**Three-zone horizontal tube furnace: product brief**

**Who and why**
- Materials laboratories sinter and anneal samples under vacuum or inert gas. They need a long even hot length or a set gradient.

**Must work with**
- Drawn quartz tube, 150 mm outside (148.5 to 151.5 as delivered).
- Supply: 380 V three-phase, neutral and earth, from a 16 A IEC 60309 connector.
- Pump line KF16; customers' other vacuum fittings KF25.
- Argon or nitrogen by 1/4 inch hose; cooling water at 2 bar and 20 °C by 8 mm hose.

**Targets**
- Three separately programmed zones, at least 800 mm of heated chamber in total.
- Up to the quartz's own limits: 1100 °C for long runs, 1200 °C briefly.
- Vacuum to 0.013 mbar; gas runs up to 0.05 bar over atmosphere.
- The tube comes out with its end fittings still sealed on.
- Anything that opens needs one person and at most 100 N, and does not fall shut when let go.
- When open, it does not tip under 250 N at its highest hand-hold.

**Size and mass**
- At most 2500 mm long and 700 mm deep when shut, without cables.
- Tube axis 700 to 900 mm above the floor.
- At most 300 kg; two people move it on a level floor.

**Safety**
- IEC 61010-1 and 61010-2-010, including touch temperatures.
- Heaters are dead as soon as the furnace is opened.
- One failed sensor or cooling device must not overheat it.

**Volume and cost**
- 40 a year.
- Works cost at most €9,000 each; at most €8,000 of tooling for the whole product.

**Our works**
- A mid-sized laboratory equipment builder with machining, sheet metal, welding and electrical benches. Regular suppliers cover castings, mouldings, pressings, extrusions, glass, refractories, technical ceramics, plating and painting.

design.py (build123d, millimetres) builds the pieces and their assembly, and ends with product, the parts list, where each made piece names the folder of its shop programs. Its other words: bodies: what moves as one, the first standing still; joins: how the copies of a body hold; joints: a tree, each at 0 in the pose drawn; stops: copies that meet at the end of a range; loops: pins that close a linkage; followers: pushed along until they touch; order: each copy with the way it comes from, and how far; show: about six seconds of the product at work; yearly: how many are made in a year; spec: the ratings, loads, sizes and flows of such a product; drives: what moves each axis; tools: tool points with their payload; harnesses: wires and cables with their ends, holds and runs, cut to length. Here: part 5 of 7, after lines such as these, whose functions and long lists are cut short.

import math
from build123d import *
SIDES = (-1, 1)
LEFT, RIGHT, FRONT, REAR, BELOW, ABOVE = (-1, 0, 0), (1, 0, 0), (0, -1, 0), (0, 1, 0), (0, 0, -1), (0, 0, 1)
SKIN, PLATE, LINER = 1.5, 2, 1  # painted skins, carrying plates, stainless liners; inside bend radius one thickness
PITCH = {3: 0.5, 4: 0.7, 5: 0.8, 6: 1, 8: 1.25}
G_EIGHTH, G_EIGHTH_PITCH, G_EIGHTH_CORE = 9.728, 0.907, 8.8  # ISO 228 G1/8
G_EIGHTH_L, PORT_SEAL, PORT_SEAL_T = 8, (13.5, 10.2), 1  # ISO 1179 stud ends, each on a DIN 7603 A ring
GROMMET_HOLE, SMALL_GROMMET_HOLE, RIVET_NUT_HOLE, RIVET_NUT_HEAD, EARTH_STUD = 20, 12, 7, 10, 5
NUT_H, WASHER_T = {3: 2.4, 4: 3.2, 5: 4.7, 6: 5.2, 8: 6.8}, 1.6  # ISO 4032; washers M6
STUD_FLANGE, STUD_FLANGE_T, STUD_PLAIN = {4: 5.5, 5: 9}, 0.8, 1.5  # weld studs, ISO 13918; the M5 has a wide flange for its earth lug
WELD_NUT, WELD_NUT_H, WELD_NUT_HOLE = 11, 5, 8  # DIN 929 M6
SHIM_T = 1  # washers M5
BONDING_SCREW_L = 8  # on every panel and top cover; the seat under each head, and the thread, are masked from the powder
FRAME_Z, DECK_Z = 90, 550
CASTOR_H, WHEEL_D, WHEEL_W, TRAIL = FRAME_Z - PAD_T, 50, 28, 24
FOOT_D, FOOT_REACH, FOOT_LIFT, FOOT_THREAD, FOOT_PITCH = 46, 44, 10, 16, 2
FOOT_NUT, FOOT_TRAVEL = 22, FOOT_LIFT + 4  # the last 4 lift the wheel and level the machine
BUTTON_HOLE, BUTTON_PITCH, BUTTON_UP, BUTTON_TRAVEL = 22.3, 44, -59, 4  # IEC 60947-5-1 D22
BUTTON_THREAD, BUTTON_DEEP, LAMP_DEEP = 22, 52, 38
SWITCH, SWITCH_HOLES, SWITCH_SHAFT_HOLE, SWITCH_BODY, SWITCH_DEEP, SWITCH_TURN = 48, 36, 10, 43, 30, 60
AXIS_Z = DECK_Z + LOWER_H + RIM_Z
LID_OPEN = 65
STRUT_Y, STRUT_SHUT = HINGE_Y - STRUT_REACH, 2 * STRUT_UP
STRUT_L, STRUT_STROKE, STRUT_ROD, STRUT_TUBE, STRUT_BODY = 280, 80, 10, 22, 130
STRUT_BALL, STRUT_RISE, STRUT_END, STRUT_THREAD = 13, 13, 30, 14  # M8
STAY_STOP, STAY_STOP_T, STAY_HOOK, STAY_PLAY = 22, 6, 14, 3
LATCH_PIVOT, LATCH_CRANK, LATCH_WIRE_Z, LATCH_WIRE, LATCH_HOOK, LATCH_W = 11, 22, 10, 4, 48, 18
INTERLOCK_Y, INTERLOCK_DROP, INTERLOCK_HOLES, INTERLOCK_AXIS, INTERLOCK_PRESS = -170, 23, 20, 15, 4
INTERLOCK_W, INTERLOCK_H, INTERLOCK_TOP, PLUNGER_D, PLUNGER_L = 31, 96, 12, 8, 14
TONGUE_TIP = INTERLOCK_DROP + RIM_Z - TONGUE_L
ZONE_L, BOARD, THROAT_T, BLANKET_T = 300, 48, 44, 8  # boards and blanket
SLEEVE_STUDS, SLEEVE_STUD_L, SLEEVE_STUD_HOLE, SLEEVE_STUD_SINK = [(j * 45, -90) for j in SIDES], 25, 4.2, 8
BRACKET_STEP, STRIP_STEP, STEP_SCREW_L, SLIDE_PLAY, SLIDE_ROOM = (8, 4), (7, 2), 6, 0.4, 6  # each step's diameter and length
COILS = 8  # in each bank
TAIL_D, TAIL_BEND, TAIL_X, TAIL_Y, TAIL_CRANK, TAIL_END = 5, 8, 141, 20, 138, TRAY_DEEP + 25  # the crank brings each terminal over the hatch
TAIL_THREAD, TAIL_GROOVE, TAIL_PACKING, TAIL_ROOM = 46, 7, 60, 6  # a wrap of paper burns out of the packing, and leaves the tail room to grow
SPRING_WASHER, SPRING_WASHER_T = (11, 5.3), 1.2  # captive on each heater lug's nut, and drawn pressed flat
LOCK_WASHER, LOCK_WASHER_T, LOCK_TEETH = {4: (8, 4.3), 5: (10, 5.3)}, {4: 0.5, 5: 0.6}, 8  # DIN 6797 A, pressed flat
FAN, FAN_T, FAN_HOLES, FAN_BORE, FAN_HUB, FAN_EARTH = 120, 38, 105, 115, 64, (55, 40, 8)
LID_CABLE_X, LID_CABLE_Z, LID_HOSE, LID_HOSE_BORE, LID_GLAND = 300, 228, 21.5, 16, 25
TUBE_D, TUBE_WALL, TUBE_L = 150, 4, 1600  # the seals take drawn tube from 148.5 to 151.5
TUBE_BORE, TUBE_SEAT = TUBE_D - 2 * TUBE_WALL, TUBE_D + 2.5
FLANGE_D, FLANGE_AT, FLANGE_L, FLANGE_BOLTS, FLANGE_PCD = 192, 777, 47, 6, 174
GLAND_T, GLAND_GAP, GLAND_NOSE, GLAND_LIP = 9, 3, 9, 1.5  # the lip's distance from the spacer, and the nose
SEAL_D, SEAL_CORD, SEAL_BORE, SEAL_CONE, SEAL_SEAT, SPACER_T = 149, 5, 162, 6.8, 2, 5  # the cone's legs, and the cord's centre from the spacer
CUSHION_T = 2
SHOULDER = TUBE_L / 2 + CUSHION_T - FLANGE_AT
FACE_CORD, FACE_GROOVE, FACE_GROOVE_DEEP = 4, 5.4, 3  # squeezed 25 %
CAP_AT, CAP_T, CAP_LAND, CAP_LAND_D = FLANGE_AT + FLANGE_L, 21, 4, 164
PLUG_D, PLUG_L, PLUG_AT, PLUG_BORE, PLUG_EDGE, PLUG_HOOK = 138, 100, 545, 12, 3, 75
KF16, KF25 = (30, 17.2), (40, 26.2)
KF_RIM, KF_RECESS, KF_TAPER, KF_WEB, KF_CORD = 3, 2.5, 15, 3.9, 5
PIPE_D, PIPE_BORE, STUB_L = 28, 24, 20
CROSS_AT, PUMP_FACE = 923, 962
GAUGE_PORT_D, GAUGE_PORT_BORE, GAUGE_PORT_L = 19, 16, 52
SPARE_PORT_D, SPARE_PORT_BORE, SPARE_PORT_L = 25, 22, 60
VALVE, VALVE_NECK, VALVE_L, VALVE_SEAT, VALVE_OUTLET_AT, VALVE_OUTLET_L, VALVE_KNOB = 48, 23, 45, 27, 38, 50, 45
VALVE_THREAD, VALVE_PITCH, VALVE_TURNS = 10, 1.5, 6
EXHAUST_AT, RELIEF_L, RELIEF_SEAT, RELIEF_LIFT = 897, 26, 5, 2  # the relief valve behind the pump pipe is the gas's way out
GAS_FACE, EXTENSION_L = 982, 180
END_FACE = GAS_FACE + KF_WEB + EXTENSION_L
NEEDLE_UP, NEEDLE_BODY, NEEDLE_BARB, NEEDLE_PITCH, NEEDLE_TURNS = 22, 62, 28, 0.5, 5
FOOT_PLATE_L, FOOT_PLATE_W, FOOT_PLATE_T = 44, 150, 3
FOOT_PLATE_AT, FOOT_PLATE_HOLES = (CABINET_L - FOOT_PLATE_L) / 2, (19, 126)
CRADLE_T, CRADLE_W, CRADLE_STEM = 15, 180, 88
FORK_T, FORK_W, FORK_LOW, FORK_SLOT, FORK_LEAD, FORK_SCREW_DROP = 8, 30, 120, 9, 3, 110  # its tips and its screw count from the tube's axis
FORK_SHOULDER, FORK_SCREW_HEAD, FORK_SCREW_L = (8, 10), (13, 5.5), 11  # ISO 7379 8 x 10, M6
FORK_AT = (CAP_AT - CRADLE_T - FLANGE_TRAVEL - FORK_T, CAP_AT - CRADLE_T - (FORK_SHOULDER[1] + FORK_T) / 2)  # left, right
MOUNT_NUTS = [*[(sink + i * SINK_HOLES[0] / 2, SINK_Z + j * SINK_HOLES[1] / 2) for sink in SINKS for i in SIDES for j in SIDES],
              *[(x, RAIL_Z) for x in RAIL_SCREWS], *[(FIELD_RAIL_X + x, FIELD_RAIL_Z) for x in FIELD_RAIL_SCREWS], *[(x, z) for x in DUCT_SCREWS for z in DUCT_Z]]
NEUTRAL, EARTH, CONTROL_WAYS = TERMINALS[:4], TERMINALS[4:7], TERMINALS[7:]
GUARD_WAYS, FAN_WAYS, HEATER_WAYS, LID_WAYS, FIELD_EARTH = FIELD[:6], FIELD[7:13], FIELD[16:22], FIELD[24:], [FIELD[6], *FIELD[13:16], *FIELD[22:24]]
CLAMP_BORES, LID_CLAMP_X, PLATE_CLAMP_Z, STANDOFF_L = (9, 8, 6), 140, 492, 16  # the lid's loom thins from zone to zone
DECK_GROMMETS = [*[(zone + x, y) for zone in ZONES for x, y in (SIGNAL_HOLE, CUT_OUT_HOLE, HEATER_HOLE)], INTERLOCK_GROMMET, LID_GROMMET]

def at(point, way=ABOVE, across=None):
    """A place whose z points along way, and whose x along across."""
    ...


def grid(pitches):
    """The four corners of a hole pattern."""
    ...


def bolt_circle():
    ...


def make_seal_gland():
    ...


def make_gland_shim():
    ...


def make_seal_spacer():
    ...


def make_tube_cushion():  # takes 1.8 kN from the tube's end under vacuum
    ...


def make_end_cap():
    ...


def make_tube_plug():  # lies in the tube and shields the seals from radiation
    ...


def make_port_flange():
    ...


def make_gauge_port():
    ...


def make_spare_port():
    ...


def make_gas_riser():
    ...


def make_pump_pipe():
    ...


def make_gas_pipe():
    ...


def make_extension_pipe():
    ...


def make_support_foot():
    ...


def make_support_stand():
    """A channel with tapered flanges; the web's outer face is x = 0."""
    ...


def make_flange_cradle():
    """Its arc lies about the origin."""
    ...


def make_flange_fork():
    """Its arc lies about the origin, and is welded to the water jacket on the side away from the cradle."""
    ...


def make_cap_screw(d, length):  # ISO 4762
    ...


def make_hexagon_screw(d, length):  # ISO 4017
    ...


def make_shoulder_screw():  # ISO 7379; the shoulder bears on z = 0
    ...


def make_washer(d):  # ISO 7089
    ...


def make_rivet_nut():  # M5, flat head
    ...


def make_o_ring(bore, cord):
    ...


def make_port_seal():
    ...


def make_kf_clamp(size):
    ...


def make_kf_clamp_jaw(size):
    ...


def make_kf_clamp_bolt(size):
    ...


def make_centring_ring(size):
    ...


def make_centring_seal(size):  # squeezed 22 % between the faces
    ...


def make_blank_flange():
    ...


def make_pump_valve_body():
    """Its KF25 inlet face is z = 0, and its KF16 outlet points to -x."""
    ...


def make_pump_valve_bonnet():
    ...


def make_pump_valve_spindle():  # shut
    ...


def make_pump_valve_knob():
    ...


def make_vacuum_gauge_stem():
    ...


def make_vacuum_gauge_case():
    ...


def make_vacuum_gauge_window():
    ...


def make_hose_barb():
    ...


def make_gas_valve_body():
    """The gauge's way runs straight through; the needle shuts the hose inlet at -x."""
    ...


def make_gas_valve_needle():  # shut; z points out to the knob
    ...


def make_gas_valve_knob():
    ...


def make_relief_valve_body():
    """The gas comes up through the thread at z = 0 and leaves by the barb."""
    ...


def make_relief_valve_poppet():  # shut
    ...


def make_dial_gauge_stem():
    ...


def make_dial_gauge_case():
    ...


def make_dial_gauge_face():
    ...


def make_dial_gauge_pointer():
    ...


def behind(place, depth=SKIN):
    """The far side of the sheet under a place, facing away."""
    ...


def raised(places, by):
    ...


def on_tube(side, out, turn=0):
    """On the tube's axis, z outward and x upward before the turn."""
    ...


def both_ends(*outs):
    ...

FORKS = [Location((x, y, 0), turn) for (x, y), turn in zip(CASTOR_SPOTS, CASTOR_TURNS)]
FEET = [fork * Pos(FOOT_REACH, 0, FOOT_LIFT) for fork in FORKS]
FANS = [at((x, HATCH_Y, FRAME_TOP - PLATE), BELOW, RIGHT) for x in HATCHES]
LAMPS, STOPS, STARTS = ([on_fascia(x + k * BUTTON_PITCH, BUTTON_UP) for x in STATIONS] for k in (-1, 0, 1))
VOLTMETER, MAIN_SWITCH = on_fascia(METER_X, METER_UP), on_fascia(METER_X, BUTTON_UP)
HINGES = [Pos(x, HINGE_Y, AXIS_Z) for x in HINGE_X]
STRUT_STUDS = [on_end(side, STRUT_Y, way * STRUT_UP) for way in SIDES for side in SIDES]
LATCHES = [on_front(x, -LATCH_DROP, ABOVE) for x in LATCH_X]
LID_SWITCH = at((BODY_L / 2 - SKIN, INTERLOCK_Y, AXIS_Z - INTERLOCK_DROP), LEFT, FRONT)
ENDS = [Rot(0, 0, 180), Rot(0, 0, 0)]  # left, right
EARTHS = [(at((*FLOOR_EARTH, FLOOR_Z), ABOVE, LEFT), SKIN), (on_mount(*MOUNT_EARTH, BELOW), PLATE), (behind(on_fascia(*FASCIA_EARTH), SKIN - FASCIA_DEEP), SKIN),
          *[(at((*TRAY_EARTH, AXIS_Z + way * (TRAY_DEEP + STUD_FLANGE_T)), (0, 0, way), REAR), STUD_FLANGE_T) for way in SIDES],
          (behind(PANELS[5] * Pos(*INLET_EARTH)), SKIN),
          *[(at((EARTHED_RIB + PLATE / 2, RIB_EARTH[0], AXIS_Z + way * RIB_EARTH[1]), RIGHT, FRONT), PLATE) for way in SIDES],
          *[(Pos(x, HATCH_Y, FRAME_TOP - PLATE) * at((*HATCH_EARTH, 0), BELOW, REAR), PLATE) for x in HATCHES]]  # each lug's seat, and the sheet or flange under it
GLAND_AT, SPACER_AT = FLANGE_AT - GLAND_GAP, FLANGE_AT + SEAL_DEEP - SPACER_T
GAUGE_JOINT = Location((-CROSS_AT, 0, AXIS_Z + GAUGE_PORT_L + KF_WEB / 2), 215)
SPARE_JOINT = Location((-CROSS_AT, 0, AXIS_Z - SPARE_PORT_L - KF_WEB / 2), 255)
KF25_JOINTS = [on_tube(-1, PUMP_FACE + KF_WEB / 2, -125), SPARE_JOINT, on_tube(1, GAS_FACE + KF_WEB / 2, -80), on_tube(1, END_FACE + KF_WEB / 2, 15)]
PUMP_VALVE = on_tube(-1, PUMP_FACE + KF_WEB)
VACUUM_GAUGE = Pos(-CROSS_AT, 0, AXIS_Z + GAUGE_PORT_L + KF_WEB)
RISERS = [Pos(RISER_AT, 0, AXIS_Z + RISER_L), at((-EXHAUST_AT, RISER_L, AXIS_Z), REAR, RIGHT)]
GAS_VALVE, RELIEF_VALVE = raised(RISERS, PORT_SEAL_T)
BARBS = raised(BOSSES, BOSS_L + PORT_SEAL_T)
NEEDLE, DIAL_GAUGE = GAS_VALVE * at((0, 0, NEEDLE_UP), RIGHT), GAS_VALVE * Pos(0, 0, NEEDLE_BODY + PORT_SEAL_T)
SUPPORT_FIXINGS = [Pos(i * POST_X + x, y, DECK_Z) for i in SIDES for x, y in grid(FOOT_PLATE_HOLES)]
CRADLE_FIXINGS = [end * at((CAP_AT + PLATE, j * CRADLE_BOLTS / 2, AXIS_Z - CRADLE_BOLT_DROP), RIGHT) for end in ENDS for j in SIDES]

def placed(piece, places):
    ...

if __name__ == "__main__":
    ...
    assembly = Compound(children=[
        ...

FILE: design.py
        *placed(make_hose_barb(), BARBS),  # Hose barb
        *placed(make_seal_gland(), both_ends(GLAND_AT)),  # Seal gland
        *placed(make_gland_shim(), both_ends(GLAND_AT)),  # Gland shim
        *placed(make_hexagon_screw(6, 20), [behind(end * Pos(*spot), GLAND_T) for end in both_ends(GLAND_AT) for spot in bolt_circle()]),  # Gland screw
        *placed(make_o_ring(SEAL_D, SEAL_CORD), both_ends(SPACER_AT - SEAL_SEAT, SPACER_AT + SPACER_T + SEAL_SEAT)),  # Tube seal
        *placed(make_seal_spacer(), both_ends(SPACER_AT)),  # Seal spacer
        *placed(make_tube_cushion(), both_ends(FLANGE_AT + SHOULDER - CUSHION_T)),  # Tube cushion
        *placed(make_o_ring(TUBE_D, FACE_CORD), both_ends(CAP_AT - FACE_GROOVE_DEEP / 2)),  # Cap seal
        *placed(make_end_cap(), both_ends(CAP_AT)),  # End cap
        *placed(make_cap_screw(6, 30), [end * Pos(*spot) for end in both_ends(CAP_AT + CAP_T) for spot in bolt_circle()]),  # Cap screw
        *placed(make_tube_plug(), [end * Pos((PLUG_D - TUBE_BORE) / 2, 0, 0) for end in both_ends(PLUG_AT)]),  # Tube plug
        # Vacuum side, left, and gas side, right
        on_tube(-1, CAP_AT) * make_pump_pipe(),  # Pump pipe-1
        on_tube(1, CAP_AT) * make_gas_pipe(),  # Gas pipe-1
        on_tube(1, GAS_FACE + KF_WEB + STUB_L) * make_extension_pipe(),  # Extension pipe-1
        *placed(make_port_flange(), [on_tube(1, -PUMP_FACE), on_tube(-1, -GAS_FACE), on_tube(1, GAS_FACE + KF_WEB), on_tube(-1, -END_FACE)]),  # Port flange
        at((-CROSS_AT, 0, AXIS_Z + GAUGE_PORT_L), BELOW, RIGHT) * make_gauge_port(),  # Gauge port-1
        at((-CROSS_AT, 0, AXIS_Z - SPARE_PORT_L), ABOVE, RIGHT) * make_spare_port(),  # Spare port-1
        *placed(make_gas_riser(), [behind(riser, 0) for riser in RISERS]),  # Gas riser
        *placed(make_port_seal(), raised([*BARBS, GAS_VALVE, RELIEF_VALVE, DIAL_GAUGE], -PORT_SEAL_T)),  # Port seal
        *placed(make_centring_ring(KF25), KF25_JOINTS),  # KF25 centring ring
        *placed(make_centring_seal(KF25), KF25_JOINTS),  # KF25 seal
        *placed(make_kf_clamp(KF25), KF25_JOINTS),  # KF25 clamp
        *placed(make_kf_clamp_jaw(KF25), KF25_JOINTS),  # KF25 clamp jaw
        *placed(make_kf_clamp_bolt(KF25), KF25_JOINTS),  # KF25 clamp bolt
        GAUGE_JOINT * make_centring_ring(KF16),  # KF16 centring ring-1
        GAUGE_JOINT * make_centring_seal(KF16),  # KF16 seal-1
        GAUGE_JOINT * make_kf_clamp(KF16),  # KF16 clamp-1
        GAUGE_JOINT * make_kf_clamp_jaw(KF16),  # KF16 clamp jaw-1
        GAUGE_JOINT * make_kf_clamp_bolt(KF16),  # KF16 clamp bolt-1
        *placed(make_blank_flange(), [behind(SPARE_JOINT, KF_WEB / 2), on_tube(1, END_FACE + KF_WEB)]),  # Blank flange
        PUMP_VALVE * make_pump_valve_body(),  # Pump valve body-1
        PUMP_VALVE * make_pump_valve_bonnet(),  # Pump valve bonnet-1
        PUMP_VALVE * make_pump_valve_spindle(),  # Pump valve spindle-1
        PUMP_VALVE * make_pump_valve_knob(),  # Pump valve knob-1
        VACUUM_GAUGE * make_vacuum_gauge_stem(),  # Vacuum gauge stem-1
        VACUUM_GAUGE * make_vacuum_gauge_case(),  # Vacuum gauge case-1
        VACUUM_GAUGE * make_vacuum_gauge_window(),  # Vacuum gauge window-1
        GAS_VALVE * make_gas_valve_body(),  # Gas valve body-1
        NEEDLE * make_gas_valve_needle(),  # Gas valve needle-1
        NEEDLE * make_gas_valve_knob(),  # Gas valve knob-1

        RELIEF_VALVE * make_relief_valve_body(),  # Relief valve body-1
        RELIEF_VALVE * make_relief_valve_poppet(),  # Relief valve poppet-1
        DIAL_GAUGE * make_dial_gauge_stem(),  # Dial gauge stem-1
        DIAL_GAUGE * make_dial_gauge_case(),  # Dial gauge case-1
        DIAL_GAUGE * make_dial_gauge_face(),  # Dial gauge face-1
        DIAL_GAUGE * make_dial_gauge_pointer(),  # Dial gauge pointer-1
        # Flange supports
        *placed(make_support_foot(), [end * Pos(FOOT_PLATE_AT, 0, DECK_Z) for end in ENDS]),  # Support foot
        *placed(make_support_stand(), [end * Pos(CAP_AT + PLATE, 0, DECK_Z + FOOT_PLATE_T) for end in ENDS]),  # Support stand
        *placed(make_rivet_nut(), raised(SUPPORT_FIXINGS, -PLATE)),  # Rivet nut
        *placed(make_washer(5), raised(SUPPORT_FIXINGS, FOOT_PLATE_T)),  # Support washer
        *placed(make_cap_screw(5, 20), raised(SUPPORT_FIXINGS, FOOT_PLATE_T + SHIM_T)),  # Support screw
        *placed(make_flange_cradle(), [end * at((CAP_AT - CRADLE_T, 0, AXIS_Z), RIGHT, REAR) for end in ENDS]),  # Flange cradle
        *placed(make_cap_screw(6, 16), raised(CRADLE_FIXINGS, WASHER_T)),  # Cradle screw
        *placed(make_washer(6), CRADLE_FIXINGS),  # Cradle washer
        *placed(make_flange_fork(), [end * at((x, 0, AXIS_Z), RIGHT, REAR) for end, x in zip(ENDS, FORK_AT)]),  # Flange fork
        at((CAP_AT - CRADLE_T, 0, AXIS_Z - FORK_SCREW_DROP), LEFT) * make_shoulder_screw(),  # Fork screw-1
    ])


# ---------------------------------------------------------------- pieces

WHITE, DARK, CHARCOAL, SLATE = "#f1f0ec paint", "#3d464a paint", "#404144 paint", "#436674 paint"
FIBRE = "white"
SHEET_STEEL, STEEL, STAINLESS, ELEMENT = "steel DC01", "mild steel S235", "stainless steel 304", "kanthal FeCrAl"
HARD_STAINLESS = "stainless steel A286"


def copy(name, *numbers):
    return [f"{name}-{k}" for k in numbers]


def copies(name, count, first=1):
    return copy(name, *range(first, first + count))


def each(k, *names):
    return [f"{name}-{k}" for name in names]


def made(material, finish, *names):
    return {name: {"folder": name.lower().replace(" ", "_"), "material": material, "finish": finish} for name in names}


def standard(size, finish, *names):
    return {name: {"bought": size, "finish": finish, **({"material": STAINLESS} if finish == "stainless" else {})} for name in names}


def unit(sold_as, *parts):
    """A bought unit; each part is (name, material, finish, grams, threads ...)."""
    return {name: {"bought": sold_as, "material": material, "finish": finish, "grams": grams, **({"threads": threads} if threads else {})}
            for name, material, finish, grams, *threads in parts}


def thread(male, d, pitch, start, end, spot=(0, 0)):
    return {"male": male, "d": d, "pitch": pitch, "from": [*spot, start], "to": [*spot, end]}


PIECES = {
    **made(STEEL, WHITE, "Post", "Long rail", "Mullion", "Cross rail", "End rail", "Panel tab", "Castor pad", "Castor outrigger", "Floor", "Deck"),
    **made(SHEET_STEEL, DARK, "Side panel", "Control panel", "Vent panel", "Service panel", "Inlet panel", "End panel"),
    **made(SHEET_STEEL, SLATE, "Fascia"),
    **made("galvanised steel DX51D", "zinc steel", "Mounting plate", "Fan hatch"),
    **made("aluminium 6063-T6", "aluminium", "Heat sink"),
    **made(STEEL, WHITE, "Lower front wall", "Lower rear wall", "Lower left wall", "Lower right wall", "Lid front wall", "Lid rear wall",
           "Lid left wall", "Lid right wall", "Lower rib", "Lid rib", "Roof tie", "Hinge pad", "Handle backing", "Strut pad", "Lid stay", "Stay packing", "Stay stop"),
    **made("mica sheet", "light grey", "Handle pad", "Handle washer"),
    **made(STEEL, CHARCOAL, "Middle cover", "End cover", "End grille", "Support foot", "Support stand"),
    **made("aluminium 6061-T6", "#62656c paint", "Collar half"),
    **made(STAINLESS, "stainless", "Tray", "Tray end", "Tray bracket", "Sliding bracket", "Vent strip", "Terminal cover", "Flange body", "Water jacket", "Water boss",
           "Seal gland", "Seal spacer", "End cap", "Pump pipe", "Gas pipe", "Extension pipe", "Port flange", "Gauge port", "Spare port", "Gas riser"),
    **made("aluminium 6061-T6", "aluminium", "Flange cradle"),
    **made("ceramic fibre board", FIBRE, "Throat board", "Floor board", "Roof board", "High side board", "Low side board", "Lower muffle", "Upper muffle",
           "End sleeve", "Tube plug"),
    **made(ELEMENT, "steel", "Heating coil", "Coil link"),
    **{name: {**made(ELEMENT, "steel", name)[name], "threads": [thread(True, TAIL_D, PITCH[5], TAIL_THREAD - TAIL_END, -TAIL_END, (0, j * TAIL_Y))]}
       for name, j in (("Coil tail", 1), ("Return tail", -1))},
    **made("ceramic steatite", FIBRE, "Terminal bush", "Terminal cap"),
    **made("quartz glass", "clear", "Quartz tube", "Sample tray"),
    **made("PTFE", "white plastic", "Tube cushion"),
    **made(STAINLESS, "stainless", "Gland shim", "Flange fork"),
    **made(STEEL, "zinc steel", "Tie bar"),
    **made("galvanised steel DX51D", "zinc steel", "Fascia tie bar"),

    # The screws of castors, fans, hinges, stay buffers, latches, handle, lid switch and flange fork are set with thread locker
    **standard("ISO7380 M4x6", "zinc steel", "Rail screw", "Duct screw"),
    **standard("ISO7380 M4x8", "stainless", "Latch screw", "Tongue screw"),
    **standard("ISO7380 M4x10", "zinc steel", "Heat sink screw", "Relay screw", "Interlock screw", "Inlet screw"),
    **standard("ISO7380 M5x8", "stainless", "Bracket screw", "Standoff screw", "Cable clamp screw"),
    **standard("ISO7380 M5x8", "blackened steel", "Hatch screw"),
    **standard("ISO7380 M5x25", "stainless", "Collar screw"),
    **standard("ISO7380 M6x10", "zinc steel", "Castor screw", "Shell screw"),
    **standard("ISO7380 M6x16", "stainless", "Hinge screw"),
    **standard("ISO4762 M4x45", "zinc steel", "Fan screw"),
    **standard("ISO4762 M5x20", "stainless", "Support screw"),
    **standard("ISO4762 M6x25", "stainless", "Handle screw"),
    **standard("ISO4762 M6x16", "stainless", "Cradle screw"),
    **standard("ISO4017 M6x20", "stainless", "Gland screw"),  # a spanner reaches them between flange and collar
    **standard("ISO4762 M6x30", "stainless", "Cap screw"),
    **standard("ISO4017 M6x80", "stainless", "Anchor screw"),
    **standard("TAPPING 2.9x9.5", "stainless", "Buffer screw"),
    **standard("TAPPING 4.2x9.5", "stainless", "Tray screw", "Grille screw"),
    **standard("TAPPING 4.8x13", "zinc steel", "Mounting screw", "Clip screw", "Tie bar screw"),
    **standard("ISO4032 M3", "stainless", "Cut-out nut"),
    **standard("ISO4032 M4", "stainless", "Probe nut", "Terminal cover nut", "Sleeve nut"),
    **standard("ISO4032 M5", "stainless", "Earth nut", "Tail nut", "Bush nut"),
    **standard("ISO4032 M8", "stainless", "Strut nut"),
    **standard("ISO7089 M5", "stainless", "Support washer", "Mounting shim", "Bush washer"),
    **standard("ISO7089 M6", "stainless", "Cradle washer"),
    **standard("CLINCH M4", "zinc steel", "Fan nut", "Cover nut", "Latch nut", "Strip nut", "Inlet nut", "Mounting nut", "Tongue nut"),
    **standard("CLINCH M5", "zinc steel", "Hatch nut", "Collar nut", "Rib nut"),
    **standard("CLINCH M6", "zinc steel", "Shell nut", "Handle nut", "Hinge nut"),
    **standard("STUD M5x12", "zinc steel", "Earth stud"),
    "Sample boat": {"bought": "alumina crucible 120 x 60 x 25", "material": "ceramic Al2O3", "finish": FIBRE, "grams": 170, "prop": True},
    "Tube seal": {"bought": "ORING 149x5", "material": "silicone", "finish": "#b5402a plastic"},
    "Cap seal": {"bought": "ORING 150x4", "material": "silicone", "finish": "#b5402a plastic"},
    **dict.fromkeys(("Grommet", "Rib grommet"), {"bought": "push-in rubber grommet for a 20 mm hole, 20 x 15, 2 mm panel", "material": "silicone",
                                                 "finish": "black rubber", "grams": 2}),
    "Signal grommet": {"bought": "push-in rubber grommet for a 12 mm hole, 12 x 7, 2 mm panel", "material": "silicone", "finish": "black rubber", "grams": 1},
    **unit("earthing button screw M4 x 8 with captive toothed lock washer, stainless",
           ("Cover screw", STAINLESS, "stainless", 1.4, thread(True, 4, PITCH[4], 0, LOCK_WASHER_T[4] - BONDING_SCREW_L))),
    **unit("earthing button screw M5 x 8 with captive toothed lock washer, steel, black zinc-nickel",
           ("Panel screw", "zinc steel", "blackened steel", 2.4, thread(True, 5, PITCH[5], 0, LOCK_WASHER_T[5] - BONDING_SCREW_L))),
    **unit("low-head stepped screw M4 x 6, step 7 x 2, stainless", ("Strip screw", STAINLESS, "stainless", 2.4, thread(True, 4, PITCH[4], 0, -STEP_SCREW_L))),
    **unit("low-head stepped screw M5 x 6, step 8 x 4, stainless", ("Stepped screw", STAINLESS, "stainless", 4.8, thread(True, 5, PITCH[5], 0, -STEP_SCREW_L))),
    **unit("shoulder screw 8 x 10, M6, ISO 7379, stainless A2", ("Fork screw", STAINLESS, "stainless", 11.5, thread(True, 6, PITCH[6], 0, -FORK_SCREW_L))),
    **unit("hexagon nut M5 with captive conical spring washer, stainless",
           ("Terminal nut", STAINLESS, "stainless", 2.1, thread(False, 5, PITCH[5], SPRING_WASHER_T, SPRING_WASHER_T + NUT_H[5]))),
    **unit("mullite tube C610, 16 x 12, cut to length, 1500 C", ("Coil core", "ceramic mullite", FIBRE, 52)),
    **unit("alumina fibre blanket 13 thick, 128 kg/m3, 1500 C, cut round a throat board", ("Joint blanket", "ceramic fibre blanket", FIBRE, 115)),
    **unit("alumina fibre potting cement, 1500 C", ("Tail packing", "ceramic fibre potting cement", FIBRE, 4)),
    **unit("hexagon standoff M5 x 16, tapped through, 8 across flats, brass", ("Standoff", "brass", "nickel", 5.4, thread(False, 5, PITCH[5], 0, STANDOFF_L))),
    **unit("stainless P-clip 9 mm, 12 wide, M5, with silicone cushion, to 230 C", ("Cable clamp", STAINLESS, "stainless", 7)),
    **unit("stainless P-clip 8 mm, 12 wide, M5, with silicone cushion, to 230 C", ("Middle cable clamp", STAINLESS, "stainless", 6.5)),
    **unit("stainless P-clip 6 mm, 12 wide, M5, with silicone cushion, to 230 C", ("End cable clamp", STAINLESS, "stainless", 6)),
    **unit("nylon P-clip 12 mm, 12 wide, M5, black", ("Cable clip", "PA6", "black plastic", 1.4)),
    **unit("nylon P-clip 5.5 mm, 12 wide, M5, black", ("Small cable clip", "PA6", "black plastic", 0.9)),
    **unit("serrated flange nut M4, class 8, zinc plated", ("Fascia nut", "zinc steel", "zinc steel", 1.5, thread(False, 4, PITCH[4], 0, 4.6))),
    **unit("weld stud M4 x 10, ISO 13918 PT, steel 4.8, copper plated", ("Fascia stud", STEEL, "copper", 1.1, thread(True, 4, PITCH[4], STUD_PLAIN, 10))),
    # The trays' 304 sheet is too hard for common clinch parts. Where a piece must lie flat on it, the studs are hardened ones made for stainless; the rest are welded
    **unit("self-clinching stud M3 x 8 for stainless sheet from 1 thick and to HRB 92, hardened A286, type FHP",
           ("Cut-out stud", HARD_STAINLESS, "stainless", 0.5, thread(True, 3, PITCH[3], STUD_PLAIN, 8))),
    **unit("self-clinching stud M4 x 10 for stainless sheet from 1 thick and to HRB 92, hardened A286, type FHP",
           *[(name, HARD_STAINLESS, "stainless", 1, thread(True, 4, PITCH[4], STUD_PLAIN, 10)) for name in ("Probe stud", "Terminal cover stud")]),
    **unit("weld stud M4 x 25, ISO 13918 PT, stainless A2", ("Sleeve stud", STAINLESS, "stainless", 2.2, thread(True, 4, PITCH[4], STUD_PLAIN, SLEEVE_STUD_L))),
    **unit("large washer ISO 7093 M4, 12 x 1, stainless A2", ("Sleeve washer", STAINLESS, "stainless", 0.8)),
    **unit("weld stud M5 x 12 with wide flange 9, for capacitor discharge, stainless A2",
           ("Tray earth stud", STAINLESS, "stainless", 2.1, thread(True, EARTH_STUD, PITCH[5], STUD_PLAIN, 12))),
    **unit("hexagon weld nut M6, DIN 929, stainless A2", ("Anchor nut", STAINLESS, "stainless", 3.1, thread(False, 6, PITCH[6], 0, WELD_NUT_H))),
    **unit("blind rivet nut M5, flat head, sheet 0.5-3, steel", ("Rivet nut", "zinc steel", "zinc steel", 1.9, thread(False, 5, PITCH[5], -6.5, -12))),
    **unit("toothed lock washer DIN 6797 A 5.3, stainless", ("Earth lock washer", STAINLESS, "stainless", 0.2)),
    **unit("crimp ring lug M5 for 2.5 to 4 mm2, copper", ("Earth lug", "copper", "nickel", 1.8)),
    **unit("crimp ring lug M5 for 2.5 to 4 mm2, nickel, 500 C", ("Terminal lug", "nickel alloy 200", "nickel", 1.8)),
    **unit("IEC 60309 appliance inlet for a panel, 3P+N+E, 400 V 16 A, screw terminals", ("Supply inlet", "PA6 V0", "#c0281e plastic", 95),
           ("Inlet pin", "brass", "nickel", 16), ("Inlet earth pin", "brass", "nickel", 22)),
    **unit("swivel elbow conduit gland M25 x 1.5 with lock nut, axis 40 off the wall, for 21.5 x 16 conduit",
           ("Lid gland", "brass", "nickel", 198, thread(True, LID_GLAND, 1.5, 0, -9)),
           ("Lid gland nut", "brass", "nickel", 17, thread(False, LID_GLAND, 1.5, 0, 6))),

    **unit("swivel castor 50 x 28 with levelling foot M16, plate 73 x 68, 150 kg", ("Castor plate", STEEL, "black paint", 230),
           ("Castor fork", STEEL, "black paint", 280, thread(False, FOOT_THREAD, FOOT_PITCH, CASTOR_H - 10 - FOOT_NUT, CASTOR_H - 10, (FOOT_REACH, 0))),
           ("Castor axle", "zinc steel", "zinc steel", 20), ("Castor wheel", "PA6", "black plastic", 68),
           ("Castor foot", "zinc steel", "zinc steel", 160, thread(True, FOOT_THREAD, FOOT_PITCH, 25, CASTOR_H - FOOT_LIFT - 8)),
           ("Castor sole", "rubber", "black rubber", 8)),
    **unit("heavy machine hinge 120 x 100 x 6, stainless, pin 12 in a bronze bush, 2500 N radial", ("Hinge fixed leaf", STAINLESS, "stainless", 465),
           ("Hinge lid leaf", STAINLESS, "stainless", 315), ("Hinge bush", "bronze", "bronze", 45)),
    **unit("friction gas spring, 1000 N extended and 1300 N fully in, friction 200 N either way, with M8 ball studs, rod 10, tube 22, 200 to 280 long",
           ("Strut stud", "zinc steel", "zinc steel", 19.5, thread(True, 8, PITCH[8], 0, -STRUT_THREAD)),
           ("Strut tube", STEEL, "black paint", 155), ("Strut rod", "steel C45", "chrome", 115)),
    **unit("toggle latch 110 x 36, adjustable eye, stainless, 1000 N", ("Latch base", STAINLESS, "stainless", 23), ("Latch lever", STAINLESS, "chrome", 20),
           ("Latch eye", STAINLESS, "chrome", 21)),
    **unit("catch plate for toggle latch 110, 38 wide, stainless", ("Latch catch", STAINLESS, "stainless", 16)),
    **unit("silicone screw-on bumper 15 x 8 with steel washer, to 200 C", ("Lid buffer", "silicone", "black rubber", 1.2), ("Buffer washer", "zinc steel", "zinc steel", 0.4)),
    **unit("silicone buffer 20 x 15 between steel plates, one stud M6 x 6, 55 Shore A, 130 N/mm, to 200 C", ("Stay buffer", "silicone", "black rubber", 4),
           ("Stay buffer base", "zinc steel", "zinc steel", 6.2, thread(True, 6, PITCH[6], 0, -STAY_STOP_T)), ("Stay buffer plate", "zinc steel", "zinc steel", 4.9)),
    **unit("bar handle, 180 centres, for M8", ("Handle bar", "aluminium", "aluminium", 63), ("Handle end", "aluminium A380", "chrome", 57)),
    **unit("metal safety door switch 31 x 96 for a tongue, 2 NC with forced opening, 240 V 3 A, to 180 C, with M16 gland and 1.5 m of silicone cable 3 x 0.75",
           ("Lid switch", "aluminium A380", "grey paint", 220, *[thread(False, 4, PITCH[4], 0, 14, (i * INTERLOCK_HOLES / 2, 0)) for i in SIDES]),
           ("Lid switch plunger", STAINLESS, "stainless", 5.5)),
    **unit("angled tongue 16 x 3 for a safety door switch, door radius 300 or more", ("Lid switch tongue", STAINLESS, "stainless", 24)),

    **unit("stainless KF25 seal carrier with FKM O-ring 28 x 5", ("KF25 centring ring", STAINLESS, "stainless", 7.6), ("KF25 seal", "rubber FKM", "black rubber", 3.8)),
    **unit("stainless KF16 seal carrier with FKM O-ring 18 x 5", ("KF16 centring ring", STAINLESS, "stainless", 2.5), ("KF16 seal", "rubber FKM", "black rubber", 2.6)),
    **unit("stainless hinged clamp for KF25 flanges, with wing nut", ("KF25 clamp", STAINLESS, "stainless", 76), ("KF25 clamp jaw", STAINLESS, "stainless", 74),
           ("KF25 clamp bolt", STAINLESS, "stainless", 14)),
    **unit("stainless hinged clamp for KF16 flanges, with wing nut", ("KF16 clamp", STAINLESS, "stainless", 61), ("KF16 clamp jaw", STAINLESS, "stainless", 59),
           ("KF16 clamp bolt", STAINLESS, "stainless", 14)),
    **unit("KF blank flange KF25, stainless", ("Blank flange", STAINLESS, "stainless", 34)),
    **unit("manual vacuum angle valve KF25 to KF16, bellows sealed", ("Pump valve body", "aluminium", "aluminium", 180),
           ("Pump valve bonnet", "aluminium", "black plastic", 60, thread(False, VALVE_THREAD, VALVE_PITCH, VALVE_NECK + VALVE_L, VALVE_NECK + VALVE_L + 18)),
           ("Pump valve spindle", STAINLESS, "stainless", 62, thread(True, VALVE_THREAD, VALVE_PITCH, VALVE_L + 10, VALVE_NECK + VALVE_L + 19)),
           ("Pump valve knob", "bakelite", "black plastic", 36)),
    **unit("digital vacuum gauge KF16, Pirani, with its own battery", ("Vacuum gauge stem", STAINLESS, "stainless", 58),
           ("Vacuum gauge case", "ABS", "black plastic", 120), ("Vacuum gauge window", "acrylic", "#17575a plastic", 0.6)),
    **unit("needle valve G1/8 with gauge port and 1/4 inch hose barb, stainless",
           ("Gas valve body", STAINLESS, "stainless", 90, thread(True, G_EIGHTH, G_EIGHTH_PITCH, 0, -G_EIGHTH_L), thread(False, G_EIGHTH, G_EIGHTH_PITCH, NEEDLE_BODY, NEEDLE_BODY - 11),
            {"male": False, "d": 5, "pitch": NEEDLE_PITCH, "from": [18, 0, NEEDLE_UP], "to": [4, 0, NEEDLE_UP]}),
           ("Gas valve needle", STAINLESS, "stainless", 3, thread(True, 5, NEEDLE_PITCH, 5, 20)), ("Gas valve knob", "PA6", "black plastic", 2.5)),
    **unit("spring-loaded relief valve G1/8 with 1/4 inch hose barb, vacuum tight, opens at 0.07 bar, stainless",
           ("Relief valve body", STAINLESS, "stainless", 38, thread(True, G_EIGHTH, G_EIGHTH_PITCH, 0, -G_EIGHTH_L)), ("Relief valve poppet", "PTFE", "white plastic", 1)),
    **unit("pressure gauge 40, -1 to 1 bar, G1/8 below, stainless", ("Dial gauge stem", STAINLESS, "stainless", 16, thread(True, G_EIGHTH, G_EIGHTH_PITCH, 0, -G_EIGHTH_L)),
           ("Dial gauge case", STEEL, "black paint", 47), ("Dial gauge face", "aluminium", "light grey paint", 1.4), ("Dial gauge pointer", "aluminium", "black paint", 0.04)),
    **unit("sealing washer DIN 7603 A 10 x 13.5 x 1, annealed copper", ("Port seal", "copper", "copper", 0.55)),
    **unit("hose barb fitting G1/8, hose 8 mm, straight, stainless", ("Hose barb", STAINLESS, "stainless", 12.5, thread(True, G_EIGHTH, G_EIGHTH_PITCH, 0, -G_EIGHTH_L))),

    **unit("panel temperature controller 96 x 96, 30 segments, 230 V 5 W, 12 V output for SSR, two alarm contacts", ("Controller case", "ABS V0", "#7d8080 plastic", 290),
           ("Controller window", "acrylic", "#242426 plastic", 6), ("Controller keypad", "PC", "#e9d8c4 plastic", 1.3),
           ("Controller keys", "silicone", "#33272a plastic", 1.8), ("Controller clamp", "ABS", "grey plastic", 9)),
    **unit("panel meter 72 x 72, 0 to 450 V", ("Voltmeter", "PC V0", "#dcdbe8 plastic", 116), ("Voltmeter pointer", "aluminium", "black paint", 0.08),
           ("Voltmeter clamp", "ABS", "grey plastic", 7)),
    **unit("LED lamp for a 22 mm hole, domed red lens, 230 V 1 W", ("Lamp body", "PA6", "black plastic", 14, thread(True, BUTTON_THREAD, 1.5, 0, -27)),
           ("Lamp lens", "PC", "#6d1016 plastic", 4), ("Lamp nut", "PA6", "black plastic", 1.5, thread(False, BUTTON_THREAD, 1.5, -SKIN, -SKIN - 5))),
    **unit("industrial push button 22 mm, momentary, raised, 1 NO + 1 NC, 230 V 3 A", ("Button barrel", "PA6", "black plastic", 10, thread(True, BUTTON_THREAD, 1.5, 0, -13)),
           ("Stop button", "PC", "#c5121f plastic", 3), ("Start button", "PC", "#109a62 plastic", 3),
           ("Button nut", "PA6", "grey plastic", 1.5, thread(False, BUTTON_THREAD, 1.5, -SKIN, -SKIN - 5)), ("Button contacts", "PA6 V0", "grey plastic", 40)),
    **unit("two-pole cam switch 0-1, 400 V 16 A, front 48 x 48 with hidden screws",
           ("Main switch plate", "ABS", "#dcdbe8 plastic", 14, *[thread(True, 4, PITCH[4], -SKIN, -9, spot) for spot in grid((SWITCH_HOLES, SWITCH_HOLES))]),
           ("Main switch body", "PA6 V0", "black plastic", 56, *[thread(False, 4, PITCH[4], -SKIN, -12, spot) for spot in grid((SWITCH_HOLES, SWITCH_HOLES))]),
           ("Main switch knob", "PA6", "black plastic", 8)),

    **unit("axial fan 120 x 120 x 38 with shaded-pole motor, 230 V 20 W, 160 m3/h, tabs 2.8 x 0.5 and earth screw M4",
           ("Fan frame", "aluminium A380", "black paint", 380), ("Fan rotor", "steel hub with PA6 blades", "dark grey plastic", 170)),
    **unit("wire finger guard 120", ("Fan guard", "zinc steel", "chrome", 40)),
    **unit("thermocouple type N, alumina sheath 8 x 126, flange and porcelain block, 1300 C", ("Thermocouple sheath", "ceramic Al2O3", FIBRE, 18),
           ("Thermocouple head", "porcelain", FIBRE, 50)),
    **unit("thermal cut-out, ceramic snap disc with fixed bracket, opens at 200 C, 250 V 10 A", ("Thermal cut-out", "ceramic steatite", FIBRE, 8)),
    **unit("zero-crossing solid state relay 60 x 45, 380 V 40 A, DC control", ("Solid state relay", "PBT-GF30 V0", "black plastic", 103)),
    **unit("contactor 25 A with holding contact, coil 230 V AC, twin terminals", ("Contactor", "PA6-GF30 V0", "light grey plastic", 370)),
    **unit("rail fuse holder 10 x 38 with fuse 16 A gR", ("Fuse holder", "PA6-GF30 V0", "light grey plastic", 65)),
    **unit("rail safety temperature limiter 22.5 wide for type N, set to 1230 C, latching relay, 230 V 3 W, twin terminals", ("Temperature limiter", "PA6-GF30 V0", "light grey plastic", 160)),
    **unit("rail relay, one module wide, 1 NC 230 V 6 A, coil 230 V AC 1 W, twin terminals", ("Trip relay", "PA6-GF30 V0", "light grey plastic", 80)),
    **unit("rail buzzer 230 V AC 4 W, twin terminals", ("Buzzer", "PA6-GF30 V0", "light grey plastic", 70)),
    **unit("circuit breaker 1-pole C4 230 V", ("Control breaker", "PA6-GF30 V0", "white plastic", 100)),
    **unit("circuit breaker 3-pole C16 400 V, twin terminals", ("Main breaker", "PA6-GF30 V0", "white plastic", 300)),
    **unit("screw terminal for TH35, 6.2 wide, 4 mm2, 32 A", ("Rail terminal", "PA6-GF30 V0", "#3b6fc4 plastic", 9)),
    **unit("block of six screw terminals for TH35, pitch 6.2, 4 mm2, 500 V 32 A", ("Terminal block", "PA6-GF30 V0", "grey plastic", 54)),
    **unit("earth terminal for TH35, brass with a foot on the rail, in a PA6 V0 shell, 6.2 wide, 4 mm2", ("Earth terminal", "brass", "#9acd32 plastic", 18)),
    **unit("plug-in bridge for rail terminals, 3 poles, 32 A", ("Live bridge", "copper", "copper", 2)),
    **unit("plug-in bridge for rail terminals, 3 poles, 32 A, marked blue", ("Fan neutral bridge", "copper", "copper", 2)),
    **unit("plug-in bridge for rail terminals, 4 poles, 32 A, marked blue", ("Neutral bridge", "copper", "copper", 3)),
    **unit("end clamp for rail TH35, 6 wide", ("Rail end clamp", "PA6-GF30 V0", "dark grey plastic", 8)),
    **unit("DIN rail TH35 x 7.5, 640 long", ("DIN rail", "zinc steel", "zinc steel", 230)),
    **unit("DIN rail TH35 x 7.5, 210 long", ("Field rail", "zinc steel", "zinc steel", 75)),
    **unit("slotted wiring duct 40 x 60, cut to 660", ("Wiring duct", "PVC", "grey plastic", 185), ("Duct cover", "PVC", "grey plastic", 80)),
}


# ---------------------------------------------------------------- bodies, joins and joints

LONG_WALLS = each(1, "Lower front wall", "Lower rear wall", "Lid front wall", "Lid rear wall")
END_WALLS = each(1, "Lower left wall", "Lower right wall", "Lid left wall", "Lid right wall")
SHELL_RIBS = copies("Lower rib", 4) + copies("Lid rib", 4)
MUFFLES, BACK_BOARDS = copies("Lower muffle", 3) + copies("Upper muffle", 3), copies("Floor board", 3) + copies("Roof board", 3)
TERMINAL_CASES = copies("Rail terminal", len(NEUTRAL)) + copies("Earth terminal", len(EARTH + FIELD_EARTH)) + copies("Terminal block", 5)
LID_CLAMPS = ["Cable clamp-2", "Middle cable clamp-1", "End cable clamp-1"]
IN_EACH_HALF = {"Tray": 1, "Tray end": 2, "Tray screw": 8, "Vent strip": 2, "Strip nut": 10, "Strip screw": 10, "Throat board": 8, "High side board": 3,
                "Low side board": 3, "End sleeve": 2, "Joint blanket": 6, "Heating coil": 3 * COILS, "Coil core": 3 * COILS, "Coil link": 3 * (COILS - 1), "Coil tail": 3,
                "Return tail": 3, "Tail packing": 6, "Tail nut": 6, "Terminal bush": 6, "Terminal cap": 6, "Bush washer": 6, "Bush nut": 6, "Terminal lug": 6,
                "Terminal nut": 6, "Collar half": 2, "Collar nut": 8, "Collar screw": 8, "Hinge pad": 3, "Hinge nut": 9, "Hinge screw": 9, "Strut pad": 2, "Strut stud": 2,
                "Strut nut": 2, "Lid gland": 1, "Lid gland nut": 1, "Rib nut": 8, "Tray bracket": 4, "Bracket screw": 4,
                "Terminal cover": 3, "Terminal cover stud": 6, "Terminal cover nut": 6, "Sleeve stud": 4,
                "Sliding bracket": 4, "Stepped screw": 4, "Tray earth stud": 1, "Sleeve washer": 4, "Sleeve nut": 4}
THREE, SIX, STRUTS = (1, 2, 3), range(1, 7), ((1, "left", -1), (2, "right", 1))


def of_half(half, name):
    """The copies in the lower shell (half 0) or the lid (1)."""
    return copies(name, IN_EACH_HALF[name], half * IN_EACH_HALF[name] + 1)


def point(place, x=0, y=0, z=0):
    return [round(v, 3) for v in (place * Pos(x, y, z)).position]


def heading(place, x=0, y=0, z=1):
    return [round(v, 5) for v in (place * Pos(x, y, z)).position - place.position]


def joined(how, pieces, hosts):
    """Joins the pieces to their hosts, shared out in order."""
    return [[piece, hosts[k * len(hosts) // len(pieces)], how] for k, piece in enumerate(pieces)]


BODIES = {
    "frame": ["Deck-1"],
    "lid": [*LONG_WALLS[2:], *END_WALLS[2:], *[c for name in IN_EACH_HALF for c in of_half(1, name)], *MUFFLES[3:], *BACK_BOARDS[3:], *SHELL_RIBS[4:],
            *copies("Roof tie", 2), "Middle cover-1", *copies("End cover", 2), *copies("Cover nut", 18), *copies("Cover screw", 18),
            *copies("Hinge lid leaf", 3), *copies("Latch catch", 3), *copies("Latch nut", 6, 13), *copies("Latch screw", 6, 13), "Handle bar-1",
            *[c for part in ("end", "pad", "washer", "backing", "nut", "screw") for c in copies(f"Handle {part}", 2)],
            *copies("Lid stay", 2), *copies("Stay packing", 2), *copies("Anchor nut", 12), *copies("Anchor screw", 12),
            *copies("Hinge bush", 3), "Lid switch tongue-1", *copies("Tongue nut", 2), *copies("Tongue screw", 2),
            *copies("Rib grommet", 3), *LID_CLAMPS, *[c for k in (2, 3, 4) for c in each(k, "Standoff", "Standoff screw", "Cable clamp screw")],
            "Earth stud-6", *[c for k in (5, 8) for c in each(k, "Earth lug", "Earth lock washer", "Earth nut")], f"Earth lug-{len(EARTHS) + 2}"],
    **{f"{side} strut {part}": [f"Strut {part}-{k}"] for k, side, _ in STRUTS for part in ("rod", "tube")},
    **{f"{name.lower()} {k}": [f"{name}-{k}"] for name in ("Latch lever", "Latch eye", "Fan rotor", "Stop button", "Start button") for k in THREE},
    "lid switch plunger": ["Lid switch plunger-1"],
    "main switch knob": ["Main switch knob-1"],
    "pump valve spindle": each(1, "Pump valve spindle", "Pump valve knob"),
    "gas valve needle": each(1, "Gas valve needle", "Gas valve knob"),
    "relief valve poppet": ["Relief valve poppet-1"],
    **{f"castor fork {k}": each(k, "Castor fork", "Castor axle") for k in SIX},
    **{f"castor wheel {k}": each(k, "Castor wheel") for k in SIX},
    **{f"castor foot {k}": each(k, "Castor foot", "Castor sole") for k in SIX},
}

TAB_RAILS = [*["Long rail-1", "Long rail-3"] * 6, *["Long rail-2", "Long rail-4"] * 6, *["Cross rail-1", "End rail-1"] * 2, *["Cross rail-5", "End rail-2"] * 2]
JOINS = [
    # The frame is MIG welded; floor and deck are stitched to it
    *joined("weld", copies("Long rail", 4) * 2, copy("Post", 1, 2, 1, 2, 3, 4, 3, 4)),
    *joined("weld", copies("Mullion", 4) * 2, copy("Long rail", 1, 2, 1, 2, 3, 4, 3, 4)),
    *joined("weld", copies("Post", 4) * 2, [*copy("Cross rail", 1, 5), *copies("End rail", 2)]),
    *joined("weld", copy("Cross rail", 2, 3, 4) * 2, copy("Long rail", 1, 2)),
    *joined("weld", copies("Cross rail", 4, 6) * 2, copy("Long rail", 3, 4)),
    *joined("weld", copies("Panel tab", 32), TAB_RAILS),
    *joined("weld", copies("Castor pad", 3) + copies("Castor outrigger", 3), copy("Long rail", 1, 2)),
    *joined("weld", copies("Castor outrigger", 3), copy("Cross rail", 1, 3, 5)),
    *joined("weld", copies("Cross rail", 5), ["Floor-1"]),
    *joined("weld", [*copy("Long rail", 3, 4), *copies("End rail", 2), *copies("Cross rail", 4, 6)], ["Deck-1"]),
    *joined("weld", copies("Fascia stud", 6), ["Control panel-1"]),  # stud welds
    # The shells' corners are TIG welded and ground flush
    *joined("weld", END_WALLS[:2] * 2 + END_WALLS[2:] * 2, LONG_WALLS),
    *joined("weld", copies("Roof tie", 2) * 2, LONG_WALLS[2:]),
    *joined("weld", SHELL_RIBS[:4] * 2 + SHELL_RIBS[4:] * 2, LONG_WALLS),  # stitched from inside
    *joined("weld", copies("Hinge pad", 6), LONG_WALLS[1::2]),
    *joined("weld", copy("Hinge pad", 2, 2, 5, 5), SHELL_RIBS[1:3] + SHELL_RIBS[5:7]),
    *joined("weld", copy("Hinge pad", 1, 3, 4, 6), END_WALLS),
    *joined("weld", copies("Handle backing", 2), ["Lid front wall-1"]),  # at their short ends
    *joined("weld", copies("Strut pad", 4), END_WALLS),
    *joined("weld", copies("Stay stop", 2) + copies("Stay packing", 2), copies("Strut pad", 4)),
    *joined("weld", copies("Lid stay", 2), copies("Stay packing", 2)),
    *joined("weld", copies("Vent strip", 4), copies("Tray", 2)),  # spot welds
    *[join for name in ("Tray bracket", "Sliding bracket") for join in joined("weld", copies(name, 8), copies("Tray", 2))],  # spot welds
    # Earth and sleeve studs are set with a capacitor-discharge gun through a template, and the anchor nuts are projection welded
    *joined("weld", copies("Tray earth stud", 2), copies("Tray", 2)),
    *joined("weld", copies("Sleeve stud", 8), copies("Tray end", 4)),
    *joined("weld", copies("Anchor nut", 12), ["Tray-2"]),
    # Clinch nuts and studs, rivet nuts, grommets and rail clips
    *joined("press", copies("Hatch nut", 12), ["Deck-1"]),
    *joined("press", copies("Fan nut", 12), copies("Fan hatch", 3)),
    *joined("press", copies("Shell nut", 8), LONG_WALLS[:2]),
    *joined("press", copies("Strip nut", 20), LONG_WALLS),
    *joined("press", copies("Cover nut", 18), LONG_WALLS[2:]),
    *joined("press", copies("Collar nut", 16), END_WALLS),
    *joined("press", copies("Latch nut", 12), ["Lower front wall-1"]),
    *joined("press", copies("Latch nut", 6, 13), ["Lid front wall-1"]),
    *joined("press", copies("Tongue nut", 2), ["Lid right wall-1"]),
    *joined("press", copies("Handle nut", 2), copies("Handle backing", 2)),
    *joined("press", copies("Hinge nut", 18), copies("Hinge pad", 6)),
    *joined("press", copies("Mounting nut", len(MOUNT_NUTS)), ["Mounting plate-1"]),
    *joined("press", copies("Probe stud", 12) + copies("Cut-out stud", 6), ["Tray-1"]),
    *joined("press", copies("Terminal cover stud", 12), copies("Tray", 2)),
    *joined("press", copies("Rib nut", 16), SHELL_RIBS),
    *joined("press", copies("Earth stud", 9), [*each(1, "Floor", "Mounting plate", "Fascia", "Inlet panel"), *each(3, "Lower rib", "Lid rib"), *copies("Fan hatch", 3)]),
    *joined("press", copies("Inlet nut", 4), ["Inlet panel-1"]),
    *joined("crimp", copies("Rivet nut", 8), copies("End rail", 2)),
    *joined("snap", ["Grommet-1", *copies("Signal grommet", 6)], ["Mounting plate-1"]),
    *joined("snap", copies("Grommet", len(DECK_GROMMETS), 2), ["Deck-1"]),
    *joined("snap", [*copies("Contactor", 3), *copies("Fuse holder", 3), *each(1, "Trip relay", "Buzzer", "Control breaker", "Main breaker"), "Terminal block-1",
                     *copies("Rail terminal", len(NEUTRAL)), *copies("Earth terminal", len(EARTH)), *copies("Temperature limiter", 3), *copies("Rail end clamp", 2)], ["DIN rail-1"]),
    *joined("snap", [*copies("Terminal block", 4, 2), *copies("Earth terminal", len(FIELD_EARTH), len(EARTH) + 1), *copy("Rail end clamp", 3, 4)], ["Field rail-1"]),
    *joined("press", each(1, "Live bridge", "Fan neutral bridge"), ["Terminal block-3"]),
    *joined("press", copies("Rail terminal", len(NEUTRAL)), ["Neutral bridge-1"]),
    *joined("snap", copies("Rib grommet", 3), SHELL_RIBS[5:]),
    # Bought units, as they come
    *joined("glue", copies("Castor sole", 6), copies("Castor foot", 6)),  # vulcanised on
    *joined("glue", copies("Controller window", 3), copies("Controller case", 3)),
    *joined("glue", copies("Controller keypad", 3), copies("Controller case", 3)),
    *joined("snap", [*copies("Controller clamp", 3), "Voltmeter clamp-1"], [*copies("Controller case", 3), "Voltmeter-1"]),
    *joined("glue", copies("Thermocouple sheath", 6), copies("Thermocouple head", 6)),  # ceramic cement
    *joined("press", copies("Hinge bush", 3), copies("Hinge lid leaf", 3)),
    *joined("press", each(1, "Voltmeter pointer", "Dial gauge face", "Dial gauge pointer"), each(1, "Voltmeter", "Dial gauge case", "Dial gauge case")),
    *joined("press", copies("Handle end", 2), ["Handle bar-1"]),
    *joined("press", [*copies("Inlet pin", 4), "Inlet earth pin-1"], ["Supply inlet-1"]),
    *joined("glue", [*copies("Lamp lens", 3), "Vacuum gauge window-1"], [*copies("Lamp body", 3), "Vacuum gauge case-1"]),
    *joined("press", each(1, "Vacuum gauge case", "Pump valve knob", "Gas valve knob"), each(1, "Vacuum gauge stem", "Pump valve spindle", "Gas valve needle")),
    # Boards lie dry under the trays' lips, and the sleeves' nuts are finger tight. A lower bank lifts out once its terminal nuts are off, through the fan hatch;
    # an upper one also hangs on four anchors, which are reached under the top covers
    # Each bank is eight coils, TIG welded in series between two tails
    *[[f"Coil link-{(COILS - 1) * bank + k}", f"Heating coil-{COILS * bank + k + far}", "weld"] for bank in range(6) for k in range(1, COILS) for far in (0, 1)],
    *[[f"{name}-{bank + 1}", f"Heating coil-{COILS * bank + coil}", "weld"] for bank in range(6) for name, coil in (("Coil tail", 1), ("Return tail", COILS))],
    *joined("glue", copies("Tail packing", 12), MUFFLES),  # the cement sets in its groove
    # Flanges and ports are TIG welded and leak tested
    *joined("weld", copies("Water jacket", 2), copies("Flange body", 2)),
    *joined("weld", copies("Water boss", 4), copies("Water jacket", 2)),
    *joined("weld", copies("Flange fork", 2), copies("Water jacket", 2)),
    *joined("weld", each(1, "Pump pipe", "Gas pipe"), copies("End cap", 2)),
    *joined("weld", [*each(1, "Port flange", "Gauge port", "Spare port"), "Gas riser-2"], ["Pump pipe-1"]),
    *joined("weld", ["Port flange-2", "Gas riser-1"], ["Gas pipe-1"]),

    *joined("weld", copy("Port flange", 3, 4), ["Extension pipe-1"]),
    *joined("weld", copies("Support stand", 2), copies("Support foot", 2)),
    *joined("clamp", ["Port flange-1", "Pump valve body-1", "Spare port-1", "Blank flange-1", *copy("Port flange", 2, 3, 4), "Blank flange-2"], copies("KF25 clamp", 4)),
    *joined("clamp", each(1, "Gauge port", "Vacuum gauge stem"), ["KF16 clamp-1"]),
    *joined("press", copies("Tube seal", 4), ["Quartz tube-1"]),
    *joined("press", copies("Tube seal", 4), [c for k in (1, 2) for c in each(k, "Seal gland", "Flange body")]),
    *joined("rests", copies("Tube plug", 2), ["Quartz tube-1"]),
    *joined("rests", each(1, "Sample tray", "Sample boat"), each(1, "Quartz tube", "Sample tray")),
]


def joint(name, kind, on, moves, place, spot=(0, 0, 0), axis=ABOVE, **more):
    return {"name": name, "type": kind, "on": on, "moves": moves, "at": point(place, *spot), "axis": heading(place, *axis), **more}


def latches(lever, eye):
    return {f"latch {part}{k}": angle for k in THREE for part, angle in (("", lever), ("eye ", eye))}


STRUT_OUT = STRUT_L - STRUT_SHUT
JOINTS = [
    joint("lid", "hinge", "frame", "lid", HINGES[1], axis=LEFT, range=[0, LID_OPEN], after=latches(90, 110), holds_by=["Strut tube-1", "Strut rod-1"]),
    *[joint(f"{side} strut swing", "hinge", "frame", f"{side} strut rod", STRUT_STUDS[k - 1], (0, 0, STRUT_RISE), (0, 0, -i)) for k, side, i in STRUTS],
    *[joint(f"{side} strut", "slide", f"{side} strut rod", f"{side} strut tube", STRUT_STUDS[k - 1], (0, STRUT_SHUT - STRUT_BODY - 10, STRUT_RISE), REAR,
            range=[STRUT_OUT - STRUT_STROKE, STRUT_OUT]) for k, side, _ in STRUTS],
    *[joint(f"latch {k}", "hinge", "frame", f"latch lever {k}", latch, (0, 0, LATCH_PIVOT), REAR, range=[0, 90], after={f"latch eye {k}": 110}) for k, latch in enumerate(LATCHES, 1)],
    *[joint(f"latch eye {k}", "hinge", f"latch lever {k}", f"latch eye {k}", latch, (-LATCH_CRANK, 0, LATCH_WIRE_Z), FRONT, slack=True) for k, latch in enumerate(LATCHES, 1)],
    joint("lid switch", "slide", "frame", "lid switch plunger", LID_SWITCH, (0, TONGUE_TIP - PLUNGER_L / 2, INTERLOCK_AXIS), REAR, range=[-2, INTERLOCK_PRESS]),
    *[joint(f"fan {k}", "hinge", "frame", f"fan rotor {k}", fan, (0, 0, FAN_T / 2)) for k, fan in enumerate(FANS, 1)],
    joint("main switch", "hinge", "frame", "main switch knob", MAIN_SWITCH, axis=BELOW, range=[0, SWITCH_TURN]),
    *[joint(f"{name} {k}", "slide", "frame", f"{name} button {k}", button, (0, 0, 7), BELOW, range=[0, BUTTON_TRAVEL])
      for name, buttons in (("stop", STOPS), ("start", STARTS)) for k, button in enumerate(buttons, 1)],
    joint("pump valve", "screw", "frame", "pump valve spindle", PUMP_VALVE, (0, 0, VALVE_NECK + VALVE_L), pitch=VALVE_PITCH, range=[0, 360 * VALVE_TURNS]),
    joint("gas valve", "screw", "frame", "gas valve needle", NEEDLE, (0, 0, 10), pitch=NEEDLE_PITCH, range=[0, 360 * NEEDLE_TURNS]),
    joint("relief valve", "slide", "frame", "relief valve poppet", RELIEF_VALVE, (0, 0, RELIEF_L / 2), range=[0, RELIEF_LIFT], holds_by="load"),  # gas against its own spring
    *[joint(f"castor {k}", "hinge", "frame", f"castor fork {k}", fork, (0, 0, CASTOR_H - 13)) for k, fork in enumerate(FORKS, 1)],
    *[joint(f"wheel {k}", "hinge", f"castor fork {k}", f"castor wheel {k}", fork, (-TRAIL, 0, WHEEL_D / 2), REAR) for k, fork in enumerate(FORKS, 1)],
    *[joint(f"foot {k}", "screw", f"castor fork {k}", f"castor foot {k}", foot, (0, 0, 50), BELOW, pitch=FOOT_PITCH, range=[0, 360 * FOOT_TRAVEL / FOOT_PITCH])
      for k, foot in enumerate(FEET, 1)],
]


# ---------------------------------------------------------------- order of assembly

def put(pieces, way=None, travel=60):
    step = {"put": [pieces] if isinstance(pieces, str) else list(pieces)}
    return {**step, "from": list(way), "travel": travel} if way else step


def split_put(pieces, ways, travel=60):
    """One step for each way, the pieces shared out in order."""
    share = len(pieces) // len(ways)
    return [put(pieces[k * share:(k + 1) * share], way, travel) for k, way in enumerate(ways)]


def group(name, *steps):
    return {"group": name, "steps": list(steps)}


def bank_steps(bank):
    links = copies("Coil link", COILS - 1, (COILS - 1) * bank + 1)
    return group(f"bank {bank + 1}", put(MUFFLES[bank]), *[put(copies(name, COILS, COILS * bank + 1), RIGHT, ZONE_L) for name in ("Heating coil", "Coil core")],
                 put(links[::2], LEFT), put(links[1::2] + each(bank + 1, "Coil tail", "Return tail"), RIGHT),
                 {"put": copies("Tail packing", 2, 2 * bank + 1), "in_place": "poured"}, put(copies("Tail nut", 2, 2 * bank + 1), BELOW if bank < 3 else ABOVE))


def lug_steps(half):
    """The lugs come crimped on their wires, and go on the heater terminals and the tray's earth stud."""
    back = (BELOW, ABOVE)[half]
    return [*[put(of_half(half, name), back, 120) for name in ("Terminal lug", "Terminal nut")],
            *[put(part, back, 120) for part in copy("Earth lug", 4 + half, len(EARTHS) + 1 + half) + each(4 + half, "Earth lock washer", "Earth nut")]]


def earth_steps(k, way, travel=60):
    return [put(part, way, travel) for part in each(k, "Earth lug", "Earth lock washer", "Earth nut")]
